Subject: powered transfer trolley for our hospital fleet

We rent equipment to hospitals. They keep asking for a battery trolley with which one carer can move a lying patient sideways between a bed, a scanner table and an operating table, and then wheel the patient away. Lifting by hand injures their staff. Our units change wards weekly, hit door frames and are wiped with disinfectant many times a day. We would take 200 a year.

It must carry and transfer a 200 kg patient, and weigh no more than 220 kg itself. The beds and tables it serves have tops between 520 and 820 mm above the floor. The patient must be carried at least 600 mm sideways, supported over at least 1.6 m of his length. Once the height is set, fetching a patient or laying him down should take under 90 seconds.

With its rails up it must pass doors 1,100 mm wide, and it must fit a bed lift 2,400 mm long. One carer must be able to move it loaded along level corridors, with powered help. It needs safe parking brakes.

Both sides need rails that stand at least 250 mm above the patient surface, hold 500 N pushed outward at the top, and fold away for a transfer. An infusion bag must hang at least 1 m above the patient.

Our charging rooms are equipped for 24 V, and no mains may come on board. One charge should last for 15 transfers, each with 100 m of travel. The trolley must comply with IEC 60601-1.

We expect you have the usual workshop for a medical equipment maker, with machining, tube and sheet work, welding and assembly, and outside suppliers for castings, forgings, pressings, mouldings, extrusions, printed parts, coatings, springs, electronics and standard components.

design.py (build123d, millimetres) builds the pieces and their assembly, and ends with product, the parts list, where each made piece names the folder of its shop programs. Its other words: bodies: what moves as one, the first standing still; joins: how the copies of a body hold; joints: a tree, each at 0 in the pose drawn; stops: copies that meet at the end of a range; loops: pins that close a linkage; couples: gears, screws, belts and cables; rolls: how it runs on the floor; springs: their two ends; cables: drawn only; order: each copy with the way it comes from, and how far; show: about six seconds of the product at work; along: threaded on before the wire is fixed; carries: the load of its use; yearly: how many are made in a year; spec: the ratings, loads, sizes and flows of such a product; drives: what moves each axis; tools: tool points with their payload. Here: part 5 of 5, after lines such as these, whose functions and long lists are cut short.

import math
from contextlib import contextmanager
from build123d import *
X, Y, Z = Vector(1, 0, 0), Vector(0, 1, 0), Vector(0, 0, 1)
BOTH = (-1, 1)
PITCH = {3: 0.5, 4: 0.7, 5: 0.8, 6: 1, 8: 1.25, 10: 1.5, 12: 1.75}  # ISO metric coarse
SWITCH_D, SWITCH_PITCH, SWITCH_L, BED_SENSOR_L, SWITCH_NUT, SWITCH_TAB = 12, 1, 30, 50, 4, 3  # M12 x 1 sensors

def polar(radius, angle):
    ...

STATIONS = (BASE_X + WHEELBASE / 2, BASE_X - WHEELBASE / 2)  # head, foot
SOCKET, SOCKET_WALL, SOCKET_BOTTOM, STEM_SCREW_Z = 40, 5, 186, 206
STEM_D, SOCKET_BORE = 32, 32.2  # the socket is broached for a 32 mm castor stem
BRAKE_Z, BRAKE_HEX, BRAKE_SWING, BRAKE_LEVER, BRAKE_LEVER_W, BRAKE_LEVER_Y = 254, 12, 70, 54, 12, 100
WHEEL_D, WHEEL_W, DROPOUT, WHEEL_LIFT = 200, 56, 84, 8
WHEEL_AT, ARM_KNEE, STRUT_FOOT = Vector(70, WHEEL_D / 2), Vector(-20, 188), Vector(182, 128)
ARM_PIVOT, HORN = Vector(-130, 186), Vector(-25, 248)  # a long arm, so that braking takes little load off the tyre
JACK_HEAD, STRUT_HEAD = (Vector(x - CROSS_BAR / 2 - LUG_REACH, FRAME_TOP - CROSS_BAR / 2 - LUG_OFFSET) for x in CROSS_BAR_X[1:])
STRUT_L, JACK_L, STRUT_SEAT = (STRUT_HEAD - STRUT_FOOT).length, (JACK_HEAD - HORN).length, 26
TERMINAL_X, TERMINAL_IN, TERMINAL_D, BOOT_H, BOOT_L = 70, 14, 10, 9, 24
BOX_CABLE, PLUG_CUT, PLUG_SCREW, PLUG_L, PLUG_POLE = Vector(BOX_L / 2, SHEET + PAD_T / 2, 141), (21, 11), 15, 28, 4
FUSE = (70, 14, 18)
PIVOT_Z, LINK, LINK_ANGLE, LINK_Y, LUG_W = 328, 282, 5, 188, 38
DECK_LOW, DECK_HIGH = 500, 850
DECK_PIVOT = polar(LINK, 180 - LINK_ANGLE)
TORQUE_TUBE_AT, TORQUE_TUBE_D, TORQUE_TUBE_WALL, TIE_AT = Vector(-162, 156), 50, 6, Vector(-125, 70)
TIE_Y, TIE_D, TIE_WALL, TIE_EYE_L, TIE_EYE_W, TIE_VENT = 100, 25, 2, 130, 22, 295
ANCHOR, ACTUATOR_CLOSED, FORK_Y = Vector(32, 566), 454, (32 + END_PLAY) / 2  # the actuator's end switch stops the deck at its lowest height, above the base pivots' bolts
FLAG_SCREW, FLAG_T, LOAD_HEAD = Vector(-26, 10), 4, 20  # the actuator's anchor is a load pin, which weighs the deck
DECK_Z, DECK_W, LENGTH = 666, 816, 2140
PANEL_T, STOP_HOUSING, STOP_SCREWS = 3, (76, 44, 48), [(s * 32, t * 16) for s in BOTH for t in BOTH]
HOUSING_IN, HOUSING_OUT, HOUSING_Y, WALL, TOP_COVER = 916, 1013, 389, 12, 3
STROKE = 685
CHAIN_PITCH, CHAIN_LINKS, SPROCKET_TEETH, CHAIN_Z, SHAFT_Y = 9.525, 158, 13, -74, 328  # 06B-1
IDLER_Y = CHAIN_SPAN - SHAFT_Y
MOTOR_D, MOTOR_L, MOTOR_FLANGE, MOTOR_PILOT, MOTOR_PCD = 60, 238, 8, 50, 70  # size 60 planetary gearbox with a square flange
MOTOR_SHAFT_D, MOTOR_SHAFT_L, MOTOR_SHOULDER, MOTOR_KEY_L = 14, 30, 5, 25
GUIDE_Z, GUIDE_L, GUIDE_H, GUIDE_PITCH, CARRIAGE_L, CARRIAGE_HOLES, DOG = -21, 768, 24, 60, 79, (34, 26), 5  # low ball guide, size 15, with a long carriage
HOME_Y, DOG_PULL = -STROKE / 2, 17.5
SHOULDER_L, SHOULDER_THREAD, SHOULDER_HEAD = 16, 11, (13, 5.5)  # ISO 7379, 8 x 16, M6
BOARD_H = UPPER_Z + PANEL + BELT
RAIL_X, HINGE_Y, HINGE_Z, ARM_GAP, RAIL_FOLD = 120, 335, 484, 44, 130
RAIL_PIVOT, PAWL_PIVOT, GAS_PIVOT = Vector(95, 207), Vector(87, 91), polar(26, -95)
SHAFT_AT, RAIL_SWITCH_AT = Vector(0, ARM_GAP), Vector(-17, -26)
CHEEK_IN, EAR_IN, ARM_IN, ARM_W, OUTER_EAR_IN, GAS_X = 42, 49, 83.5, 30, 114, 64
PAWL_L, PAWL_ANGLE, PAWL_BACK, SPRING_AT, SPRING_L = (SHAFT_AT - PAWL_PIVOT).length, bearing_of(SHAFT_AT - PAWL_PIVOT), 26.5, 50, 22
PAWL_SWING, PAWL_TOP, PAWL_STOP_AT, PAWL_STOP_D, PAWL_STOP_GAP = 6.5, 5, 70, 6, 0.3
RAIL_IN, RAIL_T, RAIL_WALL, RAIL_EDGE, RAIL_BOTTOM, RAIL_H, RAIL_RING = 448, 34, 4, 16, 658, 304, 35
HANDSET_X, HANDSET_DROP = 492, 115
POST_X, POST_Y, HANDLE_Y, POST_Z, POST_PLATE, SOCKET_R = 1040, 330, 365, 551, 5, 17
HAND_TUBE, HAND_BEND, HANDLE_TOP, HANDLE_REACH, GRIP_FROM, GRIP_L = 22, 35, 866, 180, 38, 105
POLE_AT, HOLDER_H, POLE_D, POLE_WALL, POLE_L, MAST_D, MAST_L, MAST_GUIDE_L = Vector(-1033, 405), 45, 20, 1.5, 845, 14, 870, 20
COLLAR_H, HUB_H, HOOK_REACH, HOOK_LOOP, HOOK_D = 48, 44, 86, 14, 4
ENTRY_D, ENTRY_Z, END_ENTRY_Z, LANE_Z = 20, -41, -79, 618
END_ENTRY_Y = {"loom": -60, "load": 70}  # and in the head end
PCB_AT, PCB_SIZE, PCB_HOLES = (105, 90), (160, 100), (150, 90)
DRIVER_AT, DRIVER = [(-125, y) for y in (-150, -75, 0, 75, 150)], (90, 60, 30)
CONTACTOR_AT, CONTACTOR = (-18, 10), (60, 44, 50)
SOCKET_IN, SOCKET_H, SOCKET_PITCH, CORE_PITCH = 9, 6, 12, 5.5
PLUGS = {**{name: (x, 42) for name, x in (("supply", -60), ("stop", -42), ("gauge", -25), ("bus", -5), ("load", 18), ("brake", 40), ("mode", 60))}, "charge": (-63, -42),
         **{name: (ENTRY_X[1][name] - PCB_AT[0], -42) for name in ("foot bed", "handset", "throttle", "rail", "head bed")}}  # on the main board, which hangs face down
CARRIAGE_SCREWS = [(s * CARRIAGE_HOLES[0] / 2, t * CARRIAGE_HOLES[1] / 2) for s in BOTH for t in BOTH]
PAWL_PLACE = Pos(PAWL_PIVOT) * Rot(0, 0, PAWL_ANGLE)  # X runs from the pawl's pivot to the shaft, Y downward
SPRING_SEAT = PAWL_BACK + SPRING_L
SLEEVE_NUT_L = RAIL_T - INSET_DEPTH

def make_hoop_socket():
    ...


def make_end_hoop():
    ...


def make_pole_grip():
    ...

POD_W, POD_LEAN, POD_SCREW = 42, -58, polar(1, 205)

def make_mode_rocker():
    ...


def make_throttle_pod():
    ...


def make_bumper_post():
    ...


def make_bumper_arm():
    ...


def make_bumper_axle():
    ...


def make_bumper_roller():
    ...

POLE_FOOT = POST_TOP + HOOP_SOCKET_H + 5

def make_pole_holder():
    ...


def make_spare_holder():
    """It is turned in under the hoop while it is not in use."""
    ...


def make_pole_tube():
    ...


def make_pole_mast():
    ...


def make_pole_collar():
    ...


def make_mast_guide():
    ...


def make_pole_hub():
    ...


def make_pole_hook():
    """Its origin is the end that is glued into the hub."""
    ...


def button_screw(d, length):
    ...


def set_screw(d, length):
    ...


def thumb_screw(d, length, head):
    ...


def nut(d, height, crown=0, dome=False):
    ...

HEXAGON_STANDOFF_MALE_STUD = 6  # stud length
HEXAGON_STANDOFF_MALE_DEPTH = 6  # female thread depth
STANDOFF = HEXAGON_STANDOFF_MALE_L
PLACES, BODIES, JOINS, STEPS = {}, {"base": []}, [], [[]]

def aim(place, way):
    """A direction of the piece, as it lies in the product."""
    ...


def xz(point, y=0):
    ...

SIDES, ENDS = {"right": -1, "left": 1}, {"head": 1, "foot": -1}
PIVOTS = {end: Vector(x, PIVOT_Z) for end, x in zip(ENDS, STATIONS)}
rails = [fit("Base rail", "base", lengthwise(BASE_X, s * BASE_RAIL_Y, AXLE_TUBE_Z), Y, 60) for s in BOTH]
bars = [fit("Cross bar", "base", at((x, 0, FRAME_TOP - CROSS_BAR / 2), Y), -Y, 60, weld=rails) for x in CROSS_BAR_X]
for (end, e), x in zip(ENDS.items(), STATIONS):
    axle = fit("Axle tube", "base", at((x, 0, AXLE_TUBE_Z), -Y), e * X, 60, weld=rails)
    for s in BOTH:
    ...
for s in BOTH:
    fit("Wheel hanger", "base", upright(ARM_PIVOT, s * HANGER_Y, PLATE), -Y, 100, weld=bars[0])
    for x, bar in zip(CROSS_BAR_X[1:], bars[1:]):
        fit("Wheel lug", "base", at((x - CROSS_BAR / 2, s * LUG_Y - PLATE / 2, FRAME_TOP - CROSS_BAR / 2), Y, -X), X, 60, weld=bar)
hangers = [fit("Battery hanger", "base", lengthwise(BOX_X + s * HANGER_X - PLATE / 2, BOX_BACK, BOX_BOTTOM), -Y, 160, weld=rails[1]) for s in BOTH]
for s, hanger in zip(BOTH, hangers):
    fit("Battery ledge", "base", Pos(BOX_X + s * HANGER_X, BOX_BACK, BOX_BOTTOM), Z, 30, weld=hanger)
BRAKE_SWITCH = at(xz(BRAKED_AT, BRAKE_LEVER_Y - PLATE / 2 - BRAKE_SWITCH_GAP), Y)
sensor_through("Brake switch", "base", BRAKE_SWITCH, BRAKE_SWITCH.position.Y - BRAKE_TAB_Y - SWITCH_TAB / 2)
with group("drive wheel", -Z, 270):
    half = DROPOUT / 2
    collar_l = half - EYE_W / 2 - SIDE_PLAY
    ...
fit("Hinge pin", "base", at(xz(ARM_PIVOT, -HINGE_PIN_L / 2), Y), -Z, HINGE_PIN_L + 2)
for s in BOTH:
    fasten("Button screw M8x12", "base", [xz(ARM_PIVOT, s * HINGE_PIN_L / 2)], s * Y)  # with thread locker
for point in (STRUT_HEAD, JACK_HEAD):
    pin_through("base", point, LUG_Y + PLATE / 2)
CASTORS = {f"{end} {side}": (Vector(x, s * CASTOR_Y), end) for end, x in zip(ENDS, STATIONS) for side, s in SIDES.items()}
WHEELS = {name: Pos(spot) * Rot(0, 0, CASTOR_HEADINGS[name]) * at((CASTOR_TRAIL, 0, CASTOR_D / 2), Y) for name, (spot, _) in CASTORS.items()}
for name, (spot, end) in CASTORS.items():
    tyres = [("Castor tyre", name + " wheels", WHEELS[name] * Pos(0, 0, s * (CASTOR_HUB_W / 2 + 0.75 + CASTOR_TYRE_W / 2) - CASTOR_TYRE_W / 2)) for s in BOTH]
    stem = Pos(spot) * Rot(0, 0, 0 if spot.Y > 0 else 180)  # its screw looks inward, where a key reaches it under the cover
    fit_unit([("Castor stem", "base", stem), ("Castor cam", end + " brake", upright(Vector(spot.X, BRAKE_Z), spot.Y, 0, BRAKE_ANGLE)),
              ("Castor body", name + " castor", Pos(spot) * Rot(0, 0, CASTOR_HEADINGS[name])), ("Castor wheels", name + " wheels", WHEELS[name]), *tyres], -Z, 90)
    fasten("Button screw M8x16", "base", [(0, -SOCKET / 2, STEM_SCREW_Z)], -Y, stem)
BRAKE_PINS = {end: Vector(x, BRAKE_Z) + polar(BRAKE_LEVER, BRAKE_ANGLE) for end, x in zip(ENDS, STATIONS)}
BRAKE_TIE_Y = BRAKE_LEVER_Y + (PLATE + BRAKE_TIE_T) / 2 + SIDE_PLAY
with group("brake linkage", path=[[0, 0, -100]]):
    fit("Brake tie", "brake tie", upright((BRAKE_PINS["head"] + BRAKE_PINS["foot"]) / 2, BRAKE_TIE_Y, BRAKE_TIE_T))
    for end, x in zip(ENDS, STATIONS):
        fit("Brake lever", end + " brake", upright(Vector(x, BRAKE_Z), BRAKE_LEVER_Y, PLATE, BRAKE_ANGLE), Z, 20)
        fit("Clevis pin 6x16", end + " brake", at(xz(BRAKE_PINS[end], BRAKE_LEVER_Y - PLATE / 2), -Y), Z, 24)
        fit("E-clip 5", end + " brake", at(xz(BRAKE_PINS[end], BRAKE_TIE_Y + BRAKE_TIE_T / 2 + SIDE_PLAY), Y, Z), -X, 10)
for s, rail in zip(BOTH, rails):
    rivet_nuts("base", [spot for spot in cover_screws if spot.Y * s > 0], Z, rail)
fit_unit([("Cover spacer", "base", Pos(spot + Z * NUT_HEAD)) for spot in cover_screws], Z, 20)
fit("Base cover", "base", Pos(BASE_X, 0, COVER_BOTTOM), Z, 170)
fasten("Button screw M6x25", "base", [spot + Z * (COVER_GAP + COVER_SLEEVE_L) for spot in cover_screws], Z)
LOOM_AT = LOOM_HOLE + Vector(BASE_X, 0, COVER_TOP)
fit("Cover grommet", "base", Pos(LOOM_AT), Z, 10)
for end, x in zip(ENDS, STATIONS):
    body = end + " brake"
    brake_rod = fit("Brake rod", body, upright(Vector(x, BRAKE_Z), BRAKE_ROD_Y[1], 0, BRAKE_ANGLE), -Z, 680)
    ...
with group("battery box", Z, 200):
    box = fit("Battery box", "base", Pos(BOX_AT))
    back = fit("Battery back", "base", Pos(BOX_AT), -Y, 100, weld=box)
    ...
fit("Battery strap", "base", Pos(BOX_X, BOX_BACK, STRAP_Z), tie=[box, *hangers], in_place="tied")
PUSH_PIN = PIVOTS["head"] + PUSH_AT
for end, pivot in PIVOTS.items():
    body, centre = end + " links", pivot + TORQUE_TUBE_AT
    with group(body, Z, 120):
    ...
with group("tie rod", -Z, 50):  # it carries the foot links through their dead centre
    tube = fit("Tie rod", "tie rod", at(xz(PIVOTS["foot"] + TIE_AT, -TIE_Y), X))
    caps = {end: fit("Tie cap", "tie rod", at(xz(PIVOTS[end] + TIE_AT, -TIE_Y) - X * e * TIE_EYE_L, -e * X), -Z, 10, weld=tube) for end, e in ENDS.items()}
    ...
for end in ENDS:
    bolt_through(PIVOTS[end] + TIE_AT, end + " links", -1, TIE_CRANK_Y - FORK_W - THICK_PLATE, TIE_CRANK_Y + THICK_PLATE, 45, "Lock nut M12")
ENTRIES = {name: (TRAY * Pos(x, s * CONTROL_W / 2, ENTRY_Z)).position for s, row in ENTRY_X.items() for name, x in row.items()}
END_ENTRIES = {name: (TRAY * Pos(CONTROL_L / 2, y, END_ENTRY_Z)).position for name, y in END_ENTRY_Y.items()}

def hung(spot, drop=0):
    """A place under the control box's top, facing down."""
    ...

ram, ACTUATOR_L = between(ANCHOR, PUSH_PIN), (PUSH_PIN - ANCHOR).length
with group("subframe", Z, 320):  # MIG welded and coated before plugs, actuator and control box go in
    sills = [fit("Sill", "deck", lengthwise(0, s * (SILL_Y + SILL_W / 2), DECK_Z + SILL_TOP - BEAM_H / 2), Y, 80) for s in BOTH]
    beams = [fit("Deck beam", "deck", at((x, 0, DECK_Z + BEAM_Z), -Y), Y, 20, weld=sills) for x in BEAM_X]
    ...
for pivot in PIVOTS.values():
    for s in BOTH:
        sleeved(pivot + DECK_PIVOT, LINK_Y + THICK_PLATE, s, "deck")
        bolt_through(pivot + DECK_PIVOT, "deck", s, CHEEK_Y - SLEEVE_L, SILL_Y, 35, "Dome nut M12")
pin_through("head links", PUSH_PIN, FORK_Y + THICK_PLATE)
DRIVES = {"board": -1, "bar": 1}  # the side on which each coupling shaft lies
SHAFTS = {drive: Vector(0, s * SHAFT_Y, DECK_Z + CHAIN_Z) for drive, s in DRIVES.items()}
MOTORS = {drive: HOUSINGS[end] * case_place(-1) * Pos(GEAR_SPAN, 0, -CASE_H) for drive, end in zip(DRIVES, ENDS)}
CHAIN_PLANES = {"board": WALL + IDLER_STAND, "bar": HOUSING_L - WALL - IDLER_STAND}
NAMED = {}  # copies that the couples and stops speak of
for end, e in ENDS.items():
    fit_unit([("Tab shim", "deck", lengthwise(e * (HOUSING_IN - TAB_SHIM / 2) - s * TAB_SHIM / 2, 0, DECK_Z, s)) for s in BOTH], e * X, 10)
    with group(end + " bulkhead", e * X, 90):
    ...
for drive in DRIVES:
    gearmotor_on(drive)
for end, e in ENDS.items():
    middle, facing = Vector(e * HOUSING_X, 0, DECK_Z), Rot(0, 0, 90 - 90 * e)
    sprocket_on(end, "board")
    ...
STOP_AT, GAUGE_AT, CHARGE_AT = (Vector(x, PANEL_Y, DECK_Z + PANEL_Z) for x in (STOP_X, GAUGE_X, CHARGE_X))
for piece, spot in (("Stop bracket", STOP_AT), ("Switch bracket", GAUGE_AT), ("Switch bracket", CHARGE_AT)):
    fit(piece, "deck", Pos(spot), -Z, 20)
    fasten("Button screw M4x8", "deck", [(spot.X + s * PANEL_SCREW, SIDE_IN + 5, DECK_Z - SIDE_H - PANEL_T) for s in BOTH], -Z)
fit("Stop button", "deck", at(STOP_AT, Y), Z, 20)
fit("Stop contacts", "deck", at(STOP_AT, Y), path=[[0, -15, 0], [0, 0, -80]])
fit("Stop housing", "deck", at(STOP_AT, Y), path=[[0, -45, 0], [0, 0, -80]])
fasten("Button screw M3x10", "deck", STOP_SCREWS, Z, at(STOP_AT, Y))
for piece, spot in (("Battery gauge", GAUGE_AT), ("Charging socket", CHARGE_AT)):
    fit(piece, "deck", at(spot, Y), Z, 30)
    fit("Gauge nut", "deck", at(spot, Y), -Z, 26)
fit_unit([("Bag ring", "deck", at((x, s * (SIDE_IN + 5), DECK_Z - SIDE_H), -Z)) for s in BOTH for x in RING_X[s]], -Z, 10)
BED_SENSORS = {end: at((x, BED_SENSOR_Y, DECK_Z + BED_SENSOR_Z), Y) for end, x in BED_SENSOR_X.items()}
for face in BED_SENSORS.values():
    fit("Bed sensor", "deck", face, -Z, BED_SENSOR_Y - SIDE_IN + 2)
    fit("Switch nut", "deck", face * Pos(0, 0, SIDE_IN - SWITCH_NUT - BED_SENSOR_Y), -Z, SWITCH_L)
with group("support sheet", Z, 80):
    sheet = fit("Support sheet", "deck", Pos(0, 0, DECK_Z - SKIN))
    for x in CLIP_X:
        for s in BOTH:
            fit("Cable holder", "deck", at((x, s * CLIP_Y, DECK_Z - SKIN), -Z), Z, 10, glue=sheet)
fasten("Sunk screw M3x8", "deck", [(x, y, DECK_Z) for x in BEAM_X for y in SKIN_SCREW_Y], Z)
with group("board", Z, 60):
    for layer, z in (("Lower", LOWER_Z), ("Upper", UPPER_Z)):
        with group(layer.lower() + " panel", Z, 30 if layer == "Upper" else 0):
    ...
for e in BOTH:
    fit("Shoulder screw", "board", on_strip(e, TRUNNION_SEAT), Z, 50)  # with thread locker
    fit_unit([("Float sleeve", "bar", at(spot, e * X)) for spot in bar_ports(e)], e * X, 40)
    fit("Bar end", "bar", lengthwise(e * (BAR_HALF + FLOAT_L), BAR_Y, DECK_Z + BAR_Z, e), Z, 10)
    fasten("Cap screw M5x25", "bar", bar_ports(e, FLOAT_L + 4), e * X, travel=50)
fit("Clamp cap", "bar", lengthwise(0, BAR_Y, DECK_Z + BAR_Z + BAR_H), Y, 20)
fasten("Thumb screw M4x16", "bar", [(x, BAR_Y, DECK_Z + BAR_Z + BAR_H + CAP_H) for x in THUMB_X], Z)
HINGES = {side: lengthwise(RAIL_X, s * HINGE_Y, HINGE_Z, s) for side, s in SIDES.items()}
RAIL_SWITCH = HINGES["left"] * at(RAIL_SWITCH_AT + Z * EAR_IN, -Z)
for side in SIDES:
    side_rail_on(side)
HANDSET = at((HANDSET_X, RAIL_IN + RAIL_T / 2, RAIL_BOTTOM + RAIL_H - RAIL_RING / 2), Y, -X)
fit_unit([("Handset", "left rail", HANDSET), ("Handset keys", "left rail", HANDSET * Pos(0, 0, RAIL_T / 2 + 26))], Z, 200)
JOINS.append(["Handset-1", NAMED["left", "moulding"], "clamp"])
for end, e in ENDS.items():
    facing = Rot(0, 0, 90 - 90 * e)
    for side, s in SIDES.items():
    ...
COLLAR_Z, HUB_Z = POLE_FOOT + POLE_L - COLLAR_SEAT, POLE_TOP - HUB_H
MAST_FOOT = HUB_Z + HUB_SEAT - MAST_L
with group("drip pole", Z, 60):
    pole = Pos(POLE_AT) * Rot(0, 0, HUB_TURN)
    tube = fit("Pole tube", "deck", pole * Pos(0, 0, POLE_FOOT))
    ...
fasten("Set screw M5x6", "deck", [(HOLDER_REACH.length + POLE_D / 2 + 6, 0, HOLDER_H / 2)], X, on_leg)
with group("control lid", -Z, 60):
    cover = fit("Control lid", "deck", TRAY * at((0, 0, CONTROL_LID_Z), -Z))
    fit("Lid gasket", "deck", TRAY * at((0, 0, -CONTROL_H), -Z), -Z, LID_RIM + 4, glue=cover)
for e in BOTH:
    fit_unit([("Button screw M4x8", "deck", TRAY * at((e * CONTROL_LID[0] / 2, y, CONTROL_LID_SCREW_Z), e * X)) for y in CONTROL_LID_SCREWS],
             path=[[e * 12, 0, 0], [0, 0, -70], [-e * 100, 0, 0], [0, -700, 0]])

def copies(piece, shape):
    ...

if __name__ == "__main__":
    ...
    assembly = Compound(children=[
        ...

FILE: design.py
        *copies("Set screw M6x6", set_screw(6, 6)),  # Set screw M6x6
        *copies("Mode rocker", make_mode_rocker()),  # Mode rocker
        *copies("Button screw M6x16", button_screw(6, 16)),  # Button screw M6x16
        *copies("Hoop socket", make_hoop_socket()),  # Hoop socket
        *copies("Bumper post", make_bumper_post()),  # Bumper post
        *copies("Bumper arm", make_bumper_arm()),  # Bumper arm
        *copies("Throttle pod", make_throttle_pod()),  # Throttle pod
        *copies("Bumper axle", make_bumper_axle()),  # Bumper axle
        *copies("Bumper roller", make_bumper_roller()),  # Bumper roller
        *copies("Dome nut M8", nut(8, 6.4, 16, dome=True)),  # Dome nut M8
        *copies("Button screw M8x45", button_screw(8, 45)),  # Button screw M8x45
        *copies("End hoop", make_end_hoop()),  # End hoop
        *copies("Spare holder", make_spare_holder()),  # Spare holder
        *copies("Set screw M5x6", set_screw(5, 6)),  # Set screw M5x6
        *copies("Pole holder", make_pole_holder()),  # Pole holder
        *copies("Pole tube", make_pole_tube()),  # Pole tube
        *copies("Pole grip", make_pole_grip()),  # Pole grip
        *copies("Pole mast", make_pole_mast()),  # Pole mast
        *copies("Mast guide", make_mast_guide()),  # Mast guide
        *copies("Pole collar", make_pole_collar()),  # Pole collar
        *copies("Pole hub", make_pole_hub()),  # Pole hub
        *copies("Pole hook", make_pole_hook()),  # Pole hook
        *copies("Thumb screw M4x12", thumb_screw(4, 12, 16)),  # Thumb screw M4x12
    ])


# ---------------------------------------------------------------- product

STEEL, STRONG, STAINLESS, SHEET_STEEL = "mild steel S235", "structural steel S355", "stainless steel 304", "steel DC01"
TOUGH = "alloy steel 42CrMo4"  # quenched and tempered, as sold
ALLOY, EXTRUDED, SHEET_ALLOY = "aluminium 6061-T6", "aluminium 6063-T6", "aluminium 5052-H32"
PAINT, WHITE, BLUE, RED, BLACK = "#dcdcda paint", "#e8e8e6 plastic", "#1746c0 plastic", "#c8281e plastic", "black plastic"


def made(material, finish, *names):
    return {name: {"folder": name.lower().replace(" ", "_").replace("-", "_"), "material": material, "finish": finish} for name in names}


def bought(title, material, finish, threads=(), **grams):
    """The parts of one unit; their names have underscores for spaces."""
    return {name.replace("_", " "): {"bought": title, "material": material, "finish": finish, "grams": g, **({"threads": list(threads)} if threads and k == 0 else {})}
            for k, (name, g) in enumerate(grams.items())}


def thread(d, start, way, length, male=False, pitch=None):
    return {"male": male, "d": d, "pitch": pitch or PITCH[d], "from": list(Vector(*start)), "to": list(Vector(*start) + way * length)}


def barrel_thread(length):
    return [thread(SWITCH_D, (0, 0, 0), -Z, length, True, SWITCH_PITCH)]


STANDARDS = {"Cap screw": "ISO4762", "Button screw": "ISO7380", "Sunk screw": "ISO10642", "Set screw": "ISO4026", "Tapping screw": "TAPPING", "Hexagon bolt": "ISO4017",
             "Lock nut": "ISO7040", "Dome nut": "DIN1587", "Washer": "ISO7089", "E-clip": "DIN6799"}
CASTOR = "central-locking twin-wheel castor 150 mm, stem 32, cam for a 12 mm hexagon, 150 kg"
HUB_MOTOR = "geared hub motor 24 V 250 W with Hall sensors, brake and hand release lever, 200 mm tyre"
STRUT = "coil spring strut, eyes 12, stroke 70, 600 N at 208 long"
JACK = "electric linear actuator 24 V, 3000 N, stroke 20, push only, self-locking, with end switches"
ACTUATOR = f"electric linear actuator 24 V, 8000 N, 8 mm/s, {ACTUATOR_CLOSED} closed, stroke 235, self-locking, with end switches and Hall sensor"
GEARMOTOR = "brushless planetary gear motor 24 V 120 W, 200:1, 40 N m, 64 peak, flange 60, shaft 14 in taper roller bearings for 3 kN radial, with hand-release holding brake and absolute encoder"
HANDSET_NAME = "handset with 8 two-pole keys, spring clip and coiled lead"
POD_THREAD = thread(6, POD_SCREW * HAND_TUBE / 2 + Z * POD_W / 2, POD_SCREW, 14)
BUMPER = "bumper roller 64 x 20 on an M8 stud"
GUIDE = f"profile rail and long carriage 15, low, {GUIDE_L} long, 17 kN, 290 N m"
GAS_SPRING = "gas spring with eyes 6/15, stroke 50, length 150, 300 N, damped in compression"
PROXIMITY_SWITCH = "inductive proximity switch M12 x 1 x 30, 4 mm, 24 V, PNP, with one opening and one closing output and a side lead"

PIECES = {
    **made(STEEL, PAINT, "Cross bar", "Castor socket", "Wheel hanger", "Wheel lug", "Wheel arm", "Brake switch tab", "Battery ledge",
           "Deck beam", "Sill tab", "Hinge plate", "Inner ear", "Switch ear", "Outer ear", "Stop bar", "Rail plate", "Rail lug", "Coupling tube"),
    **made(STRONG, PAINT, "Base rail", "Axle tube", "Battery hanger", "Pivot lug", "Torque tube", "Lift crank", "Tie crank", "Tie rod", "Tie cap", "Tie eye",
           "Lift link", "Sill", "Cheek plate", "Anchor lug", "Hinge seat", "Middle arm"),
    **made(STEEL, "zinc steel", "Brake tie"),
    **made(TOUGH, "zinc steel", "Brake lever", "Brake rod", "Spacer pin", "Hinge pin", "Hinge shaft", "Pawl"),
    **made(TOUGH, "chrome", "Pivot sleeve"),
    **made(SHEET_STEEL, PAINT, "Switch bracket", "Stop bracket"),
    **made("steel C45", "blackened steel", "Gear", "Pinion"),
    **made(TOUGH, "blackened steel", "Drive stub"),
    **made(STAINLESS, "stainless steel", "Battery box", "Battery back", "Battery lid", "Board dog", "Bar dog", "Pawl spring",
           "Short eye post", "Long eye post", "Panel shim", "Tab shim", "Post bracket", "Handle", "Handle web", "End hoop", "Hoop socket", "Bumper post", "Bumper arm",
           "Pole tube", "Pole mast", "Pole hook"),
    **made(ALLOY, "aluminium", "Bulkhead", "End plate", "Gear case", "End strip head", "End strip foot", "Divider", "Belt bar", "Clamp cap", "Pole holder", "Spare holder"),
    **made("aluminium A356", PAINT, "Outer arm", "Pedal"),
    **made(EXTRUDED, "aluminium", "Side member", "Nose side member", "Corner block left", "Corner block right", "Shaft guard"),
    **made(SHEET_ALLOY, "aluminium", "Top cover", "Support sheet", "Backing plate", "Control tray", "Tray wall left", "Tray wall right", "Tray ear", "Control lid"),
    **made(SHEET_ALLOY, PAINT, "Housing floor", "End tray"),
    **made("ABS", "#dcdcda plastic", "Base cover"),
    **made("PP", BLUE, "Rail inset"),
    **made("PP", WHITE, "Side rail"),
    **made("PVC", WHITE, "Nose strip", "Keder", "Keder stop", "Belt rib"),
    **made("phenolic laminate", "dark grey plastic", "Lower panel", "Upper panel", "Take-up strip"),
    **made("PA12", WHITE, "Rod cap", "Bar end"),
    **made("PC-ABS", WHITE, "Latch cover"),
    **made("PA12", BLUE, "Pole hub"),
    **made("PA6", BLUE, "Pole collar"),
    **made("PA6", WHITE, "Mast guide"),
    **made("FR4", "green plastic", "Main board"),
    **{name: {"folder": "paddle", "material": "PC-ABS", "finish": finish} for name, finish in (("White paddle", WHITE), ("Red paddle", RED))},
    **{name: {"folder": "pedal_pad", "material": "PA12", "finish": finish} for name, finish in (("Brake pad", RED), ("Release pad", "#14906a plastic"))},

    **bought(CASTOR, "steel", "#dcdcda paint", [thread(8, (0, -STEM_D / 2, STEM_SCREW_Z), Y, 14)], Castor_stem=650),
    **bought(CASTOR, "steel", "zinc steel", Castor_cam=30),
    **bought(CASTOR, "PA6", WHITE, Castor_body=520, Castor_wheels=520),
    **bought(CASTOR, "TPU", "black rubber", Castor_tyre=115),
    **bought(HUB_MOTOR, "steel", "blackened steel", [thread(12, (0, 0, s * DROPOUT / 2), s * Z, 20, True) for s in BOTH], Hub_motor_axle=1900),
    **bought(HUB_MOTOR, "aluminium", "aluminium", Hub_motor_shell=900),
    **bought(HUB_MOTOR, "rubber", "black rubber", Hub_motor_tyre=950),
    **bought(STRUT, "steel", "black paint", Strut_body=190, Strut_rod=85, Strut_spring=180),
    **bought(JACK, "aluminium", "aluminium", Wheel_jack_housing=620, Wheel_jack_rod=110),
    **bought(ACTUATOR, "aluminium", "light grey plastic", Lift_actuator_housing=1900, Lift_actuator_motor=1100),
    **bought(ACTUATOR, "steel", "stainless steel", Lift_actuator_rod=750),
    **bought(GEARMOTOR, "steel", "black paint", Gearmotor=3100),
    **bought(GEARMOTOR, "steel", "steel", [thread(5, (0, 0, MOTOR_SHOULDER + MOTOR_SHAFT_L), -Z, 12)], Gearmotor_shaft=85),
    **bought("sealed lead battery 12 V 23 Ah, 181 x 77 x 167", "ABS", BLACK, Battery=6500),
    **bought("self-adhesive EVA foam pad 362 x 120 x 16", "foam", "black foam", Battery_pad=35),
    **bought("lashing strap 25 mm with cam buckle", "fabric", "black fabric", Battery_strap=70),
    **bought("case handle 96 mm, two M4", "stainless steel", "stainless steel", [thread(4, (s * 40, 0, 0), Z, 7) for s in BOTH], Case_handle=85),
    **bought("rubber grommet for a 20 mm hole, 20 x 14, 3 mm panel", "rubber", "black rubber", Cover_grommet=2.5),
    # Their membranes close round the cables, and the slit lets a lead in and out with its plug on; they are drawn open
    **bought("slit membrane grommet for a 20 mm hole, IP54, 1.5 mm panel", "rubber", "black rubber", Tray_grommet=1.9),
    **bought("slit membrane grommet for a 20 mm hole, IP54, 3 mm panel", "rubber", "black rubber", End_grommet=2.2),
    **bought("rubber boot for an M12 axle nut, with a cable outlet", "rubber", "black rubber", Axle_boot=7),
    **bought("self-adhesive EPDM sponge strip 10 x 3", "foam", "black foam", Lid_gasket=8),
    **bought("self-adhesive insulating sheet, polycarbonate, 362 x 58 x 1", "PC", BLACK, Lid_liner=25),
    **bought("shoulder screw 8 x 16, M6, ISO 7379, 12.9", "alloy steel 12.9", "blackened steel", [thread(6, (0, 0, -2.6), -Z, SHOULDER_THREAD - 2.6, True)], Shoulder_screw=13.5),
    **bought("self-adhesive sponge rubber washer 8 x 12 x 3", "foam", "black foam", Sponge_washer=0.1),
    **bought("two-pole panel socket and plug, 24 V 45 A", "PA6", BLACK, Battery_plug=22),
    **bought("rubber grommet for a 9 mm hole, 9 x 5, 5 mm panel", "rubber", "black rubber", Lead_grommet=0.7),
    **bought("ribbed tube insert 120 x 40", "HDPE", WHITE, Seat_plug=14),
    **bought("ribbed tube insert 70 x 40", "HDPE", WHITE, Beam_plug=9),
    **bought("in-line fuse holder with cover and adhesive foot, with a 40 A bolt-down fuse", "PA6", BLACK, Battery_fuse=30),
    **bought("battery terminal clamp: crimp ring M5 for 6 mm2 with its screw, in an insulating boot", "PVC", BLACK, Terminal_boot=8),
    **bought("flanged spacer sleeve 6.4 x 8 x 7.2, flange 14 x 4, steel", "steel", "zinc steel", Cover_spacer=4.2),
    **bought("round spacer 12.2 x 18 x 35.8, nylon", "PA6", WHITE, Eye_collar=5.6),
    **bought("round spacer 12.2 x 18 x 38.8, nylon", "PA6", WHITE, Pawl_collar=6),
    **bought("round spacer 12.2 x 18 x 41.5, nylon", "PA6", WHITE, Roller_spacer=6.5),
    **bought("washer 16.2 x 28 x 1, nylon", "PA6", WHITE, Thrust_washer=0.5),
    **bought("round spacer 5.3 x 8 x 8, stainless", "stainless steel", "stainless steel", Float_sleeve=1.8),
    **bought("spacer ring 15 x 20 x 9, steel", "steel", "steel", Short_spacer=9.5),
    **bought("spacer ring 15 x 20 x 20, steel", "steel", "steel", Gear_spacer=21),
    **bought("spacer ring 15 x 20 x 35, steel", "steel", "steel", Long_spacer=37),
    **bought("shim ring DIN 988 15 x 20 x 1", "steel", "steel", Shim=1),
    **bought("large or penny washer M5, 20 x 1.2, zinc steel", "steel", "zinc steel", End_washer=2.7),
    **bought("flanged composite bush 16 x 18 x 9, flange 24", "steel", "tin-plated steel", Pivot_bush=5),
    **bought("composite bush 12 x 14 x 6", "steel", "tin-plated steel", Hinge_bush=1.8),
    **bought("sealed needle roller bearing NA4901, 12 x 24 x 14", "steel", "steel", Latch_roller_race=9.5, Latch_roller=19),
    **bought("parallel key DIN6885 A 5 x 5 x 18, steel C45", "steel C45", "bright steel", Key=3.3),
    **bought("parallel key DIN6885 A 5 x 5 x 25, steel C45", "steel C45", "bright steel", Motor_key=4.7),
    **bought("sprocket 06B-1, 13 teeth, bore 15, keyway 5", "steel C45", "blackened steel", Sprocket=85),
    **bought("idler sprocket 06B-1, 13 teeth, with ball bearing on an eccentric stand-off hub", "steel", "blackened steel", Idler_hub=75, Idler_sprocket=55),
    **bought(f"roller chain 06B-1, simplex, {CHAIN_LINKS} pitches", "steel", "steel", Chain=615),
    **bought("attachment link for chain 06B-1, with an upright two-hole tab", "steel", "steel", Chain_link=5),
    **bought(GUIDE, "steel", "steel", Guide_rail=960),
    **bought(GUIDE, "steel", "steel", [thread(4, (*spot, GUIDE_H), -Z, 6) for spot in CARRIAGE_SCREWS], Guide_carriage=220),
    **bought("self-adhesive rubber buffer 18 x 20 x 7", "rubber", "black rubber", Buffer=3),
    **bought("ribbed round insert for a 50 mm bore, head 55", "HDPE", BLACK, Case_plug=8),
    # The belts run round their panels. They are drawn still, on the board's body, and without their seams to rib and keder
    **bought("endless polyester fabric belt, 1780 wide, 0.25 thick, with a gripping PVC face and a PTFE film on its back", "fabric", "#12306e fabric", Upper_belt=800),
    **bought("endless polyester fabric belt, 1780 wide, 0.25 thick, with a PTFE film on both faces", "fabric", "#12306e fabric", Lower_belt=790),
    **bought("motor driver 24 V 30 A peak, CAN, Hall and encoder inputs", "aluminium", "aluminium", Motor_driver=240),
    **bought("contactor 24 V 60 A, coil 24 V 5 W, with two taps fused at 5 A", "PA6", BLACK, Contactor=250),
    **bought("charging socket 24 V 8 A, three poles with inhibit, M22 x 1 neck", "PA6", BLACK, [thread(22, (0, 0, 0), -Z, 26, True, 1)], Charging_socket=15),
    **bought(PROXIMITY_SWITCH, "brass", "nickel", barrel_thread(SWITCH_L), Brake_switch=20),
    **bought(PROXIMITY_SWITCH, "brass", "nickel", barrel_thread(SWITCH_L), Rail_switch=20),
    **bought("laser distance sensor M12 x 1 x 50, class 1, 30 to 400 mm, 24 V, output 2 to 10 V", "brass", "nickel", barrel_thread(BED_SENSOR_L), Bed_sensor=28),
    **bought("load pin 12 x 51, 10 kN, with keeper flag and amplifier, 24 V, output 2 to 10 V", "stainless steel", "stainless steel", Load_pin=95),
    **bought("thin nut M12 x 1", "brass", "nickel", [thread(SWITCH_D, (0, 0, 0), Z, SWITCH_NUT, False, SWITCH_PITCH)], Switch_nut=4.5),
    **bought("self-adhesive cable saddle 48 x 52", "PA6", WHITE, Cable_holder=5),
    **bought("hexagon weld nut DIN 929 M8", "steel", "steel", [thread(8, (0, 0, -0.9), Z, 6.5)], Weld_nut=6),
    **bought("countersunk sleeve nut M6, 8 x 32, stainless", "stainless steel", "stainless steel", [thread(6, (0, 0, -SLEEVE_NUT_L), Z, 20)], Sleeve_nut=9),
    **bought("male-female hexagon standoff M3 x 8 + 6, 5.5 across flats, brass", "brass", "brass",
             [thread(3, (0, 0, -0.75), -Z, HEXAGON_STANDOFF_MALE_STUD - 0.75, True), thread(3, (0, 0, STANDOFF), -Z, HEXAGON_STANDOFF_MALE_DEPTH)], Standoff=1.78),
    **bought("emergency stop operator 22 mm, 40 mm head, twist release", "PA6", RED, [thread(22, (0, 0, 0), -Z, 14, True, 1.5)], Stop_button=30),
    **bought("contact block with fixing ring for a 22 mm operator, 2 NC, 24 V 6 A", "PA6", BLACK, [thread(22, (0, 0, -PANEL_T), -Z, 12, False, 1.5)], Stop_contacts=35),
    **bought("rear housing for a 22 mm operator, 76 x 44 x 48, with cable gland", "ABS", BLACK, [thread(3, (*spot, -PANEL_T), -Z, 8) for spot in STOP_SCREWS], Stop_housing=40),
    **bought("battery gauge 24 V with a latching power key 2 A, round, M22 x 1 neck", "ABS", BLACK, [thread(22, (0, 0, 0), -Z, 26, True, 1)], Battery_gauge=35),
    **bought("panel nut M22 x 1", "PA6", BLACK, [thread(22, (0, 0, -PANEL_T), -Z, 5, False, 1)], Gauge_nut=2),
    **bought("ring on an M4 stud, stainless", "stainless steel", "stainless steel", [thread(4, (0, 0, 0), -Z, 6, True)], Bag_ring=2.5),
    **bought("blind rivet nut M6, flat head, sheet 3-5.5, steel", "zinc steel", "zinc steel", [thread(6, (0, 0, -10), -Z, 6.5)], Rivet_nut=4.7),
    **bought(GAS_SPRING, "steel", "black paint", Gas_spring_body=60),
    **bought(GAS_SPRING, "steel", "chrome", Gas_spring_rod=22),
    **bought(HANDSET_NAME, "ABS", WHITE, Handset=190),
    **bought(HANDSET_NAME, "PET", "#3c78c8 plastic", Handset_keys=6),
    **bought("rubber grip for 22 mm tube, 105 long", "rubber", "black rubber", Hand_grip=48),
    **bought("foam grip for 20 mm tube, 100 long", "foam", "#1746c0 foam", Pole_grip=8),
    **bought("handlebar switch housing for 22 mm tube", "ABS", BLACK, [POD_THREAD], Mode_pod=75),
    **bought("push-in rocker switch 28 x 20, 24 V 2 A", "ABS", "#18a058 plastic", Mode_rocker=8),
    **bought("thumb throttle for 22 mm tube, two opposed Hall sensors 5 V, with reverse and horn keys", "ABS", BLACK, [POD_THREAD], Throttle_pod=110),
    **bought(BUMPER, "steel", "zinc steel", [thread(8, (0, 0, 0), Z, 13, True)], Bumper_axle=35),
    **bought(BUMPER, "TPU", "#b8b4a4 plastic", Bumper_roller=65),
    "Bearing inner ring": {"bought": "BEARING 6002"},
    "Bearing outer ring": {"bought": "BEARING 6002"},
}

for name in PLACES:
    kind, _, size = name.rpartition(" ")
    if kind in STANDARDS:
        PIECES[name] = {"bought": f"{STANDARDS[kind]} {size}"}
    elif kind in ("Clevis pin", "Spring pin", "Thumb screw"):
        d, length = (int(n) for n in size.lstrip("M").split("x"))
        title, material = {"Clevis pin": ("headed pin with a groove for an E-clip,", "steel"), "Spring pin": ("slotted spring pin ISO 8752", "spring steel"), "Thumb screw": ("knurled thumb screw", "stainless steel")}[kind]
        PIECES[name] = {"bought": f"{title} {size.replace('x', ' x ')}", "material": material, "finish": material,
                        **({"threads": [thread(d, (0, 0, 0), -Z, length, True)]} if kind == "Thumb screw" else {})}
for name in ("Cover grommet", "Tray grommet", "End grommet", "Lead grommet"):
    PIECES[name]["flexible"] = True


def hinge(name, on, moves, spot, axis, span=None, **words):
    return {"name": name, "type": "hinge", "on": on, "moves": moves, "at": list(spot), "axis": list(axis), **({"range": list(span)} if span else {}), **words}


def slide(name, on, moves, spot, axis, span=None, **words):
    return {**hinge(name, on, moves, spot, axis, span, **words), "type": "slide"}


def loop(first, second, spot, axis):
    return {"between": [first, second], "at": list(spot), "axis": list(axis)}


def link_turn(deck_height):
    """How far the links turn from where they are drawn, to bring the board's top to this height."""
    return math.degrees(math.asin((deck_height - DECK_Z - BOARD_H + DECK_PIVOT.Y) / LINK)) - LINK_ANGLE


LIFT_RANGE = [round(link_turn(h), 1) for h in (DECK_LOW, DECK_HIGH)]
POLE_TRAVEL = POLE_FOOT + POLE_L - MAST_FOOT - MAST_GUIDE_L
POLE_SLACK = HUB_Z - COLLAR_Z - COLLAR_H
TURN_PER_MM = 360 / (SPROCKET_TEETH * CHAIN_PITCH)
READY = {"brake": BRAKE_SWING, "wheel lift": WHEEL_LIFT, "left pawl": PAWL_SWING, "left rail": RAIL_FOLD}  # neither bar nor board runs before

JOINTS = [
    hinge("lift", "base", "head links", xz(PIVOTS["head"]), Y, LIFT_RANGE),
    hinge("deck", "head links", "deck", xz(PIVOTS["head"] + DECK_PIVOT), Y),
    hinge("foot links", "base", "foot links", xz(PIVOTS["foot"]), Y),
    hinge("tie rod", "head links", "tie rod", xz(PIVOTS["head"] + TIE_AT, -TIE_Y), Y),
    hinge("actuator swing", "deck", "actuator housing", xz(ANCHOR), Y),
    slide("actuator", "actuator housing", "actuator rod", xz(PUSH_PIN), aim(ram, Z)),
    slide("bar", "deck", "bar", (HOUSING_OUT - WALL - 8, HOME_Y, DECK_Z + GUIDE_Z), Y, (0, STROKE), after=READY),
    slide("board", "deck", "board", (HOUSING_IN + WALL + 8, HOME_Y, DECK_Z + GUIDE_Z), Y, (0, STROKE), after={**READY, "bar": STROKE}),
    hinge("wheel lift", "base", "wheel arm", xz(ARM_PIVOT), -Y, (-WHEEL_LIFT, WHEEL_LIFT)),  # the tyre follows the floor 27 mm down and up
    hinge("drive wheel", "wheel arm", "drive wheel", xz(WHEEL_AT), Y),
    hinge("strut swing", "wheel arm", "strut body", xz(STRUT_FOOT), Y),
    slide("strut", "strut body", "strut rod", xz(STRUT_HEAD), aim(strut, Z)),
    hinge("jack swing", "base", "jack housing", xz(JACK_HEAD), Y),
    slide("jack", "jack housing", "jack rod", xz(HORN), aim(jack, Z)),
    hinge("brake", "base", "head brake", (STATIONS[0], 0, BRAKE_Z), -Y, (0, BRAKE_SWING), holds_by=["Castor cam-1", "Castor stem-1"]),
    hinge("foot brake", "base", "foot brake", (STATIONS[1], 0, BRAKE_Z), -Y),
    hinge("brake tie", "head brake", "brake tie", xz(BRAKE_PINS["head"], BRAKE_TIE_Y), Y),
    slide("mast", "deck", "mast", POLE_AT + Z * COLLAR_Z, Z, (-POLE_SLACK, POLE_TRAVEL), holds_by=["Thumb screw M4x12-1", "Pole mast-1"]),
    *[hinge(name + " bumper", "deck", name + " bumper", place.position, Z) for name, place in zip(CASTORS, PLACES["Bumper roller"])],  # corner by corner, like the castors
]
LOOPS = [
    loop("deck", "foot links", xz(PIVOTS["foot"] + DECK_PIVOT), Y),
    loop("tie rod", "foot links", xz(PIVOTS["foot"] + TIE_AT, -TIE_Y), Y),
    loop("actuator rod", "head links", xz(PUSH_PIN), Y),
    loop("strut rod", "base", xz(STRUT_HEAD), Y),
    loop("jack rod", "wheel arm", xz(HORN), Y),
    loop("brake tie", "foot brake", xz(BRAKE_PINS["foot"], BRAKE_TIE_Y), Y),
]
STOPS = [{"joint": "brake", "at": turn, "between": ["Brake lever-1", "Axle tube-1"]} for turn in (0, BRAKE_SWING)]
STOPS += [{"joint": "mast", "at": -POLE_SLACK, "between": ["Pole hub-1", "Pole collar-1"]}, {"joint": "mast", "at": POLE_TRAVEL, "between": ["Mast guide-1", "Pole collar-1"]}]
COUPLES, SPRINGS = [], [{"copy": "Strut spring-1", "from": ["strut body", list((strut * Pos(0, 0, STRUT_SEAT)).position)], "to": ["strut rod", list((strut * Pos(0, 0, STRUT_L - STRUT_SEAT)).position)]}]
for name, (spot, _) in CASTORS.items():
    JOINTS += [hinge(name + " swivel", "base", name + " castor", spot + Z * 160, Z), hinge(name + " wheels", name + " castor", name + " wheels", WHEELS[name].position, aim(WHEELS[name], Z))]
for drive, s in DRIVES.items():
    JOINTS += [hinge(drive + " shaft", "deck", drive + " shaft", SHAFTS[drive], X), hinge(drive + " motor", "deck", drive + " motor", MOTORS[drive].position, X)]
    COUPLES += [{"follows": drive + " shaft", "drive": drive, "ratio": -TURN_PER_MM, "between": [NAMED["head", drive, "sprocket"], NAMED["head", drive, "dog"]]},
                {"follows": drive + " motor", "drive": drive + " shaft", "ratio": -1, "between": [NAMED[drive, "pinion"], NAMED[drive, "gear"]]}]
    STOPS += [{"joint": drive, "at": travel, "between": [NAMED["head", drive, "carriage"], NAMED["head", drive, t]]} for t, travel in zip(BOTH, (0, STROKE))]
    for end, e in ENDS.items():
        idler = f"{end} {drive} idler"
        JOINTS.append(hinge(idler, "deck", idler, (e * (HOUSING_IN + CHAIN_PLANES[drive]), -s * IDLER_Y, DECK_Z + CHAIN_Z), X))
        COUPLES.append({"follows": idler, "drive": drive + " shaft", "between": [NAMED[end, drive, "idler"], NAMED[end, drive, "sprocket"]], "belt": NAMED[end, drive, "chain"]})
for k, (side, frame) in enumerate(HINGES.items()):
    spot, fold, arm = lambda point, z=0: (frame * Pos(point + Z * z)).position, aim(frame, -Z), side + " middle arm"
    JOINTS += [hinge(side + " rail", "deck", arm, spot(Vector()), fold, (0, RAIL_FOLD), after={side + " pawl": PAWL_SWING}, holds_by=[NAMED[side, "pawl"], NAMED[side, "roller"]]),
               hinge(side + " rail level", arm, side + " rail", spot(RAIL_PIVOT), fold),
               hinge(side + " outer arms", "deck", side + " outer arms", spot(SHAFT_AT), fold),
               hinge(side + " pawl", arm, side + " pawl", spot(PAWL_PIVOT), -fold, (0, PAWL_SWING)),
               hinge(side + " latch roller", side + " outer arms", side + " latch roller", spot(SHAFT_AT), fold),
               hinge(side + " gas swing", arm, side + " gas body", spot(PAWL_PIVOT, -GAS_X), fold),
               slide(side + " gas spring", side + " gas body", side + " gas rod", spot(GAS_PIVOT, -GAS_X), aim(frame, (GAS_PIVOT - PAWL_PIVOT).normalized()))]
    LOOPS += [loop(side + " outer arms", side + " rail", spot(SHAFT_AT + RAIL_PIVOT), fold), loop(side + " gas rod", "deck", spot(GAS_PIVOT, -GAS_X), fold)]
    for joint, turn, pair in (("rail", 0, ("cheek", "spacer")), ("rail", RAIL_FOLD, ("cheek", "stop bar")), ("pawl", 0, ("pawl", "roller")), ("pawl", PAWL_SWING, ("pawl", "lower pin"))):
        STOPS.append({"joint": f"{side} {joint}", "at": turn, "between": [NAMED[side, name] for name in pair]})
    seats = [list((frame * PAWL_PLACE * Pos(SPRING_AT, y)).position) for y in (PAWL_BACK, SPRING_SEAT)]
    SPRINGS.append({"copy": f"Pawl spring-{k + 1}", "from": [side + " pawl", seats[0]], "to": [arm, seats[1]]})


def cable(d, finish, *route):
    """Corners (x, y, z), rounded to a little over three diameters; a body's name says what carries the corners after it."""
    corners, body = [], None
    for item in route:
        body, corners = (item, corners) if isinstance(item, str) else (body, corners + [(body, Vector(*item))])
    ways = [(b - a).normalized() for (_, a), (_, b) in zip(corners, corners[1:])]
    through = [(*corners[0], ways[0])]
    for (body, spot), before, after in zip(corners[1:], ways, ways[1:]):
        reach = 3.2 * d * math.tan(math.radians(before.get_angle(after)) / 2)
        through += [(body, spot - before * reach, before), (body, spot + after * reach, after)]
    through.append((*corners[-1], ways[-1]))
    return {"d": d, "finish": finish, "through": [[body, [round(c, 2) for c in spot], [round(c, 4) for c in way]] for body, spot, way in through]}


def socket(spot, size, pin=0, core=0):
    return hung((spot[0] + size[0] / 2 - SOCKET_IN + core * CORE_PITCH, spot[1] + pin * SOCKET_PITCH), size[2] + SOCKET_H).position


def drop(spot, z):
    return spot, (spot.X, spot.Y, z)


def arch(start, end, z):
    return "deck", *drop(start, z), *drop(end, z)[::-1]


def inside(name, depth=25):
    """A place in the control box, behind a cable's entry."""
    return ENTRIES[name] - Y * math.copysign(depth, ENTRIES[name].Y)


def lane(name, x, z=LANE_Z):
    """A place over the sill's outer edge, where the cables run side by side through their holders."""
    return x, LANES[name], z


def into_lane(name, way=1, z=LANE_Z):
    """From a cable's entry under the other lanes, and up into its own, toward the head or the foot."""
    return lane(name, ENTRIES[name].X, ENTRIES[name].Z), lane(name, ENTRIES[name].X + 60 * way, z)


def led_out(start, name, way=1, z=LANE_Z):
    """From a socket down, out of the control box and into the cable's lane."""
    level = start.Z > ENTRIES[name].Z + 20  # a plug on the board lies above the entries, and a unit's socket needs a bow below them
    behind = [inside(name, 35 if level else 60)] if abs(start.X - ENTRIES[name].X) > 1 else []
    return "deck", *drop(start, ENTRIES[name].Z if level else BOW_Z), *behind, *into_lane(name, way, z)


def to_panel(name, spot, depth):
    """Down from the lane, and into the back of a part on its bracket."""
    return lane(name, spot.X), lane(name, spot.X, spot.Z), spot - Y * depth


def pod_lead(name, s):
    """Under the shaft guard and the end housing, and up inside the handle."""
    return (*led_out(PADS[name], name), lane(name, 600), lane(name, 600, 570), lane(name, 780, 570), (860, s * 398, 535), (POST_X, s * 398, 535),
            (POST_X, s * HANDLE_Y, 535), (POST_X, s * HANDLE_Y, HANDLE_TOP - 21), (POST_X, s * (HANDLE_Y - 21), HANDLE_TOP), (POST_X, s * (HANDLE_Y - HANDLE_REACH), HANDLE_TOP))


def loom(start, shift):
    """Through the control box's end and the holder under the middle beam, in a slack loop to the base, and through its cover."""
    out, down = END_ENTRIES["loom"] + shift, LOOM_AT + shift
    hanging = [Vector(x, LOOM_AT.Y, height) + shift for x, height in ((236, 495), (212, 410), (250, 330))]
    return ("deck", *drop(start, out.Z), (start.X + 10, out.Y, out.Z), out + X * 270, *hanging[:2], "base", hanging[2], (down.X, down.Y, 320 + shift.Z), (down.X, down.Y, 205 + shift.Z))


def from_boot(k):
    """Where a lead leaves one of the battery's terminals, counted from the foot, and a place straight ahead of it."""
    return [(PLACES["Terminal boot"][k] * Pos(x, 0, BOOT_H / 2)).position for x in (BOOT_L, BOOT_L + 16)]


def handset_lead():
    """It hangs from the deck in a loop, and its coiled part rises toward the handset."""
    end, radius, pitch, turns = (HANDSET * Pos(0, -HANDSET_DROP - 30, RAIL_T / 2 + 14)).position, 12.5, 13, 15
    foot = Vector(end.X, end.Y + radius, 265)
    lead = cable(4, GREY, *led_out(PADS["handset"], "handset"), lane("handset", 360), lane("handset", 360, 500), (380, 440, 300), (430, end.Y, 255), foot - Y * radius - X * 20)
    for k in range(4 * turns + 1):
        spot, way = foot + polar(radius, 90 * k - 90) + Z * pitch * k / 4, polar(1, 90 * k) + Z * pitch / (2 * math.pi * radius)
        lead["through"].append(["deck", [round(c, 2) for c in spot], [round(c, 4) for c in way.normalized()]])
    lead["through"] += cable(4, GREY, "deck", (end.X + 25, end.Y, spot.Z + 35), "left rail", end - Z * 80, end)["through"]
    return lead


GREY, DARK, RED_CORE = "light grey rubber", "black rubber", "red rubber"
CORES = ((-1, RED_CORE), (1, DARK))
LANES = {"battery": 288, "gauge": 278, "charge": 272, "throttle": 266, "handset": 260, "rail": 254, "head bed": 254, "foot bed": 254, "stop": 290, "bar motor": 262,
         "board motor": -288, "lift": -275, "mode": -254}
PADS = {name: (hung(PCB_AT, STANDOFF + 1.6) * Pos(*spot)).position for name, spot in PLUGS.items()}
OUTPUTS = [socket(spot, DRIVER) for spot in DRIVER_AT]
BOW_Z, LINK_Z = 560, 585  # how low the cables hang under the contactor, and from driver to driver
LINKS = [((CONTACTOR_AT, CONTACTOR, 0), (DRIVER_AT[-1], DRIVER, 1), BOW_Z - 10)] + [((a, DRIVER, 1), (b, DRIVER, -1), LINK_Z) for a, b in zip(DRIVER_AT, DRIVER_AT[1:])]
FEED_OUT = (PACK_PLUG * Pos(0, 0, PLUG_L)).position
POLES = {s: (PACK_PLUG * Pos(s * PLUG_POLE, 0, -7)).position for s in BOTH}
PLUS, MINUS = from_boot(0), from_boot(3)
MOTOR_ENDS = {drive: (place * Pos(0, 0, -MOTOR_L)).position for drive, place in MOTORS.items()}
RAIL_LEAD, BRAKE_LEAD = ((place * Pos(0, 0, 5 - SWITCH_L)).position - way * SWITCH_D / 2 for place, way in ((RAIL_SWITCH, Y), (BRAKE_SWITCH, X)))
BED_LEADS = {end: (face * Pos(0, 0, -BED_SENSOR_L)).position for end, face in BED_SENSORS.items()}
LOAD_LEAD = (LOAD_PIN * Pos(0, 0, -LOAD_HEAD)).position
CABLES = [
    cable(4.3, RED_CORE, "base", *PLUS, (PLUS[1].X + 30, FUSE_AT.Y, PLUS[1].Z), FUSE_AT - X * (FUSE[0] / 2 + 15), FUSE_AT - X * FUSE[0] / 2),
    cable(4.3, RED_CORE, "base", FUSE_AT + X * FUSE[0] / 2, POLES[-1]),
    cable(4.3, RED_CORE, "base", *from_boot(1), *from_boot(2)[::-1]),
    cable(4.3, DARK, "base", *MINUS, (MINUS[1].X - 30, FUSE_AT.Y, MINUS[1].Z), *[(MINUS[1].X - 55, FUSE_AT.Y, z) for z in (MINUS[1].Z + 3, POLES[1].Z)], POLES[1]),
    cable(13, GREY, "base", FEED_OUT, FEED_OUT + X * 25, (140, 225, 240), (230, 250, 240), (300, 280, 330),
          "deck", lane("battery", 280, 450), lane("battery", 280), *into_lane("battery")[::-1], inside("battery")),
    *[cable(4.3, colour, "deck", *drop(socket(CONTACTOR_AT, CONTACTOR, 1, core), BOW_Z), *drop(inside("battery", 45) + X * core * 2.5, BOW_Z)[::-1], inside("battery") + X * core * 2.5) for core, colour in CORES],
    *[cable(4.3, colour, *arch(socket(*a, core), socket(*b, core), z)) for a, b, z in LINKS for core, colour in CORES],
    *[cable(4, GREY, *arch(socket(*a), socket(*b), z)) for a, b, z in LINKS[1:]],
    cable(4, GREY, *arch(PADS["bus"], socket(DRIVER_AT[0], DRIVER, -1), LINK_Z)),
    cable(5, DARK, *arch(PADS["supply"], socket(CONTACTOR_AT, CONTACTOR, -1, 1), BOW_Z)),
    cable(6, DARK, "deck", inside("charge"), *into_lane("charge"), *to_panel("charge", CHARGE_AT, 26)),
    cable(4, DARK, "deck", *drop(socket(CONTACTOR_AT, CONTACTOR, -1, -1), BOW_Z + 8), inside("charge", 60), inside("charge")),
    cable(3, DARK, "deck", *drop(PADS["charge"], ENTRIES["charge"].Z), inside("charge", 40), inside("charge")),
    *[cable(8, DARK, *led_out(start, name, way), lane(name, 0.8 * end.X), (0.92 * end.X, end.Y, end.Z), end)
      for start, name, way, end in ((OUTPUTS[0], "board motor", 1, MOTOR_ENDS["board"]), (OUTPUTS[4], "bar motor", -1, MOTOR_ENDS["bar"]))],
    cable(7, DARK, *led_out(OUTPUTS[1], "lift"), lane("lift", 345), lane("lift", 385, 604), (385, -130, 604),
          "actuator housing", (ram * Pos(-60, 0, 300)).position, (ram * Pos(-60, 0, 190)).position),
    cable(7, DARK, *loom(OUTPUTS[2], Vector(0, -3.5, 0)), (200, -103, 200), "wheel arm", xz(WHEEL_AT, -103), xz(WHEEL_AT, -DROPOUT / 2 - 20)),
    cable(5, DARK, *loom(OUTPUTS[3], Vector(-2, 3.5, -2)), (290, -56, 215), (240, -92, 220), "jack housing", (jack * Pos(0, 92, 31)).position, (jack * Pos(0, 58, 31)).position),
    cable(3, DARK, *loom(PADS["brake"], Vector(3.5, 2.5, 3.5)), (430, LOOM_AT.Y, BRAKE_LEAD.Z), (430, BRAKE_LEAD.Y, BRAKE_LEAD.Z), BRAKE_LEAD),
    cable(3, DARK, *led_out(PADS["rail"], "rail"), lane("rail", 165), lane("rail", RAIL_LEAD.X, 601), (RAIL_LEAD.X, 286, 601), (RAIL_LEAD.X, 286, RAIL_LEAD.Z), RAIL_LEAD),
    *[cable(3, DARK, *led_out(PADS[end + " bed"], end + " bed", ENDS[end], lead.Z), lane(end + " bed", lead.X, lead.Z), lead) for end, lead in BED_LEADS.items()],
    cable(4, DARK, "deck", *drop(PADS["load"], LOAD_LEAD.Z), END_ENTRIES["load"] - X * 30, (LOAD_LEAD.X, END_ENTRY_Y["load"], LOAD_LEAD.Z), LOAD_LEAD),
    cable(5, GREY, *led_out(PADS["stop"], "stop", -1), *to_panel("stop", STOP_AT, 44)),
    cable(4, GREY, *led_out(PADS["gauge"], "gauge"), *to_panel("gauge", GAUGE_AT, 26)),
    handset_lead(),
    cable(4, DARK, *pod_lead("throttle", 1)),
    cable(4, DARK, *pod_lead("mode", -1)),
]

product = {
    "name": "Powered lateral patient transfer trolley",
    "yearly": 200,
    "pieces": PIECES,
    "bodies": BODIES,
    "joins": JOINS,
    "joints": JOINTS,
    "loops": LOOPS,
    "stops": STOPS,
    "couples": COUPLES,
    "springs": SPRINGS,

    # 24 V rail: two 12 V 23 Ah blocks in series, 40 A fuse in the box; the grey 2 x 6 mm2 lead runs from the box's plug to the contactor. Its two fused taps take the charging socket and the main board.
    # No mains comes on board: a separate medical charger, 24 V 4 A, plugs into the socket beside the gauge. The plug's third pole tells the main board, which then keeps the contactor open.
    # 24 V drive rail, 40 A: from the contactor along two 6 mm2 cores to five 30 A drivers, with the CAN lead beside them. The stop button lies in the contactor's coil circuit, so it cuts them all.
    #   Driver 1, board gear motor, and driver 5, bar gear motor: 5 A peak; each 8 mm cable also carries the brake (driver output, 24 V 0.4 A) and the encoder.
    #   Driver 2, lift actuator: 12 A peak, with Hall sensor and end switches. Driver 3, hub motor: 22 A peak, with Hall sensors and brake. Driver 4, wheel actuator: 3 A peak, with end switches.
    # 24 V control rail, 2 A fuse on the main board, switched by the gauge's power key: contactor coil, stop button, battery gauge and the 5 V converter.
    # 24 V sensor rail, behind a 0.2 A resettable fuse: rail switch, brake switch, both bed sensors and the load pin, each on its own lead.
    # 5 V rail, 0.5 A, from the converter: microcontroller, tilt sensor, CAN transceiver, handset keys and mode rocker, and behind a 0.1 A resettable fuse the throttle's two Hall sensors.
    # The CAN pair has a TVS array at its plug. On the main board, only plugs with the same pin-out share a series and a pin count.
    # Each other line from outside has a surge diode, a series resistor, a capacitor and a clamp. No single broken or pinched core reads as "go": a key closes its own contact and the enable line,
    # the throttle's two signals add up to 5 V, each switch has two opposed outputs, and the sensors are believed only between 2 and 10 V.
    # Every key runs its drive only while it is held. Bar and board run only while the castors are braked, the drive wheel is up on its end switch and the left rail is folded.
    # The bar runs alone only while the load pin finds the deck empty, under 20 kg. With a patient aboard it runs only with the board, in step by their encoders.
    # The board leaves only for a level bed: the lift comes down until both bed sensors meet its edge within 10 mm of height and 180 mm of the deck. A leg, curtain or wall has no such edge.
    # The deck's foot end sinks under load, so its pitch, from the tilt sensor, is taken off the two heights, and the lift stops where the board's lower end is level with the bed.
    # While the board is out, travel is barred and the lift only trims by 15 mm. If the load pin shows that the bed doesn't take over the patient's weight, the board can only come home.
    # Without power, the levers on the brakes free board, bar and drive wheel.
    "cables": CABLES,
    "drives": [
        # 8000 N on a lever of 186 mm with the links level and 110 mm at the top, where the load's lever is 0.71 as long; the rating is the top's, referred to level links.
        {"joint": "lift", "by": ["Lift actuator housing-1", "Lift actuator rod-1"], "rated": 1200, "peak": 1200, "speed": 2.4, "brake": True},
        # 34 N m on a sprocket of 19.9 mm radius; the drivers' current limits keep the peaks within what keys, dogs and belt bar bear.
        # Fetching 200 kg takes 1380 N: 930 for the belts' PTFE on panels and noses (friction 0.1), 150 for their preload and 300 to wedge under the body. Bar and rib take the belts' share back
        # into the deck, so only the 300 N act against the 700 N that would tip the empty trolley. The board stops and backs off if its force rises by 250 N within 20 mm or the deck tilts by 1 degree.
        # Running alone, the bar is limited to 250 N
        *[{"joint": drive, "by": NAMED[drive, "motor"], "rated": rated, "peak": peak, "speed": 30, "brake": True} for drive, rated, peak in (("board", 1700, 2100), ("bar", 1200, 1500))],
        {"joint": "drive wheel", "by": ["Hub motor axle-1", "Hub motor shell-1"], "rated": 12, "peak": 30, "speed": 630, "brake": True},
        {"joint": "wheel lift", "by": ["Wheel jack housing-1", "Wheel jack rod-1"], "rated": 120, "peak": 120, "speed": 5, "brake": True},  # 3000 N on a lever of at least 40 mm
    ],
    "tools": [{"on": "Upper panel-1", "at": [0, 0, DECK_Z + BOARD_H], "payload_kg": 200}],
    "rolls": {"along": [1, 0, 0], "wheels": [["drive wheel", "Hub motor tyre-1"], *[[name + " wheels", *BODIES[name + " wheels"][1:]] for name in CASTORS]], "driven_by": "drive wheel"},
    "carries": [{"on": ["Support sheet-1"], "newtons": 2000}],
    "order": STEPS[0],
    "show": [
        {"move": {"drive wheel": 200}, "seconds": 0.8},
        {"move": {"brake": BRAKE_SWING, "wheel lift": WHEEL_LIFT, "left pawl": PAWL_SWING}, "seconds": 0.5},
        {"move": {"lift": 30, "left rail": RAIL_FOLD}, "seconds": 1.1},
        {"move": {"bar": STROKE, "left pawl": 0}, "seconds": 0.9},
        {"move": {"board": STROKE}, "seconds": 1.2},
        {"move": {"board": 0, "bar": 0, "left pawl": PAWL_SWING}, "seconds": 1.3},
        {"move": {"lift": 0, "left rail": 0}, "seconds": 0.9},
        {"move": {"left pawl": 0}, "seconds": 0.2},
    ],
    "spec": {"size": [LENGTH, None, None], "grams": 220000, "volts": 24},
}
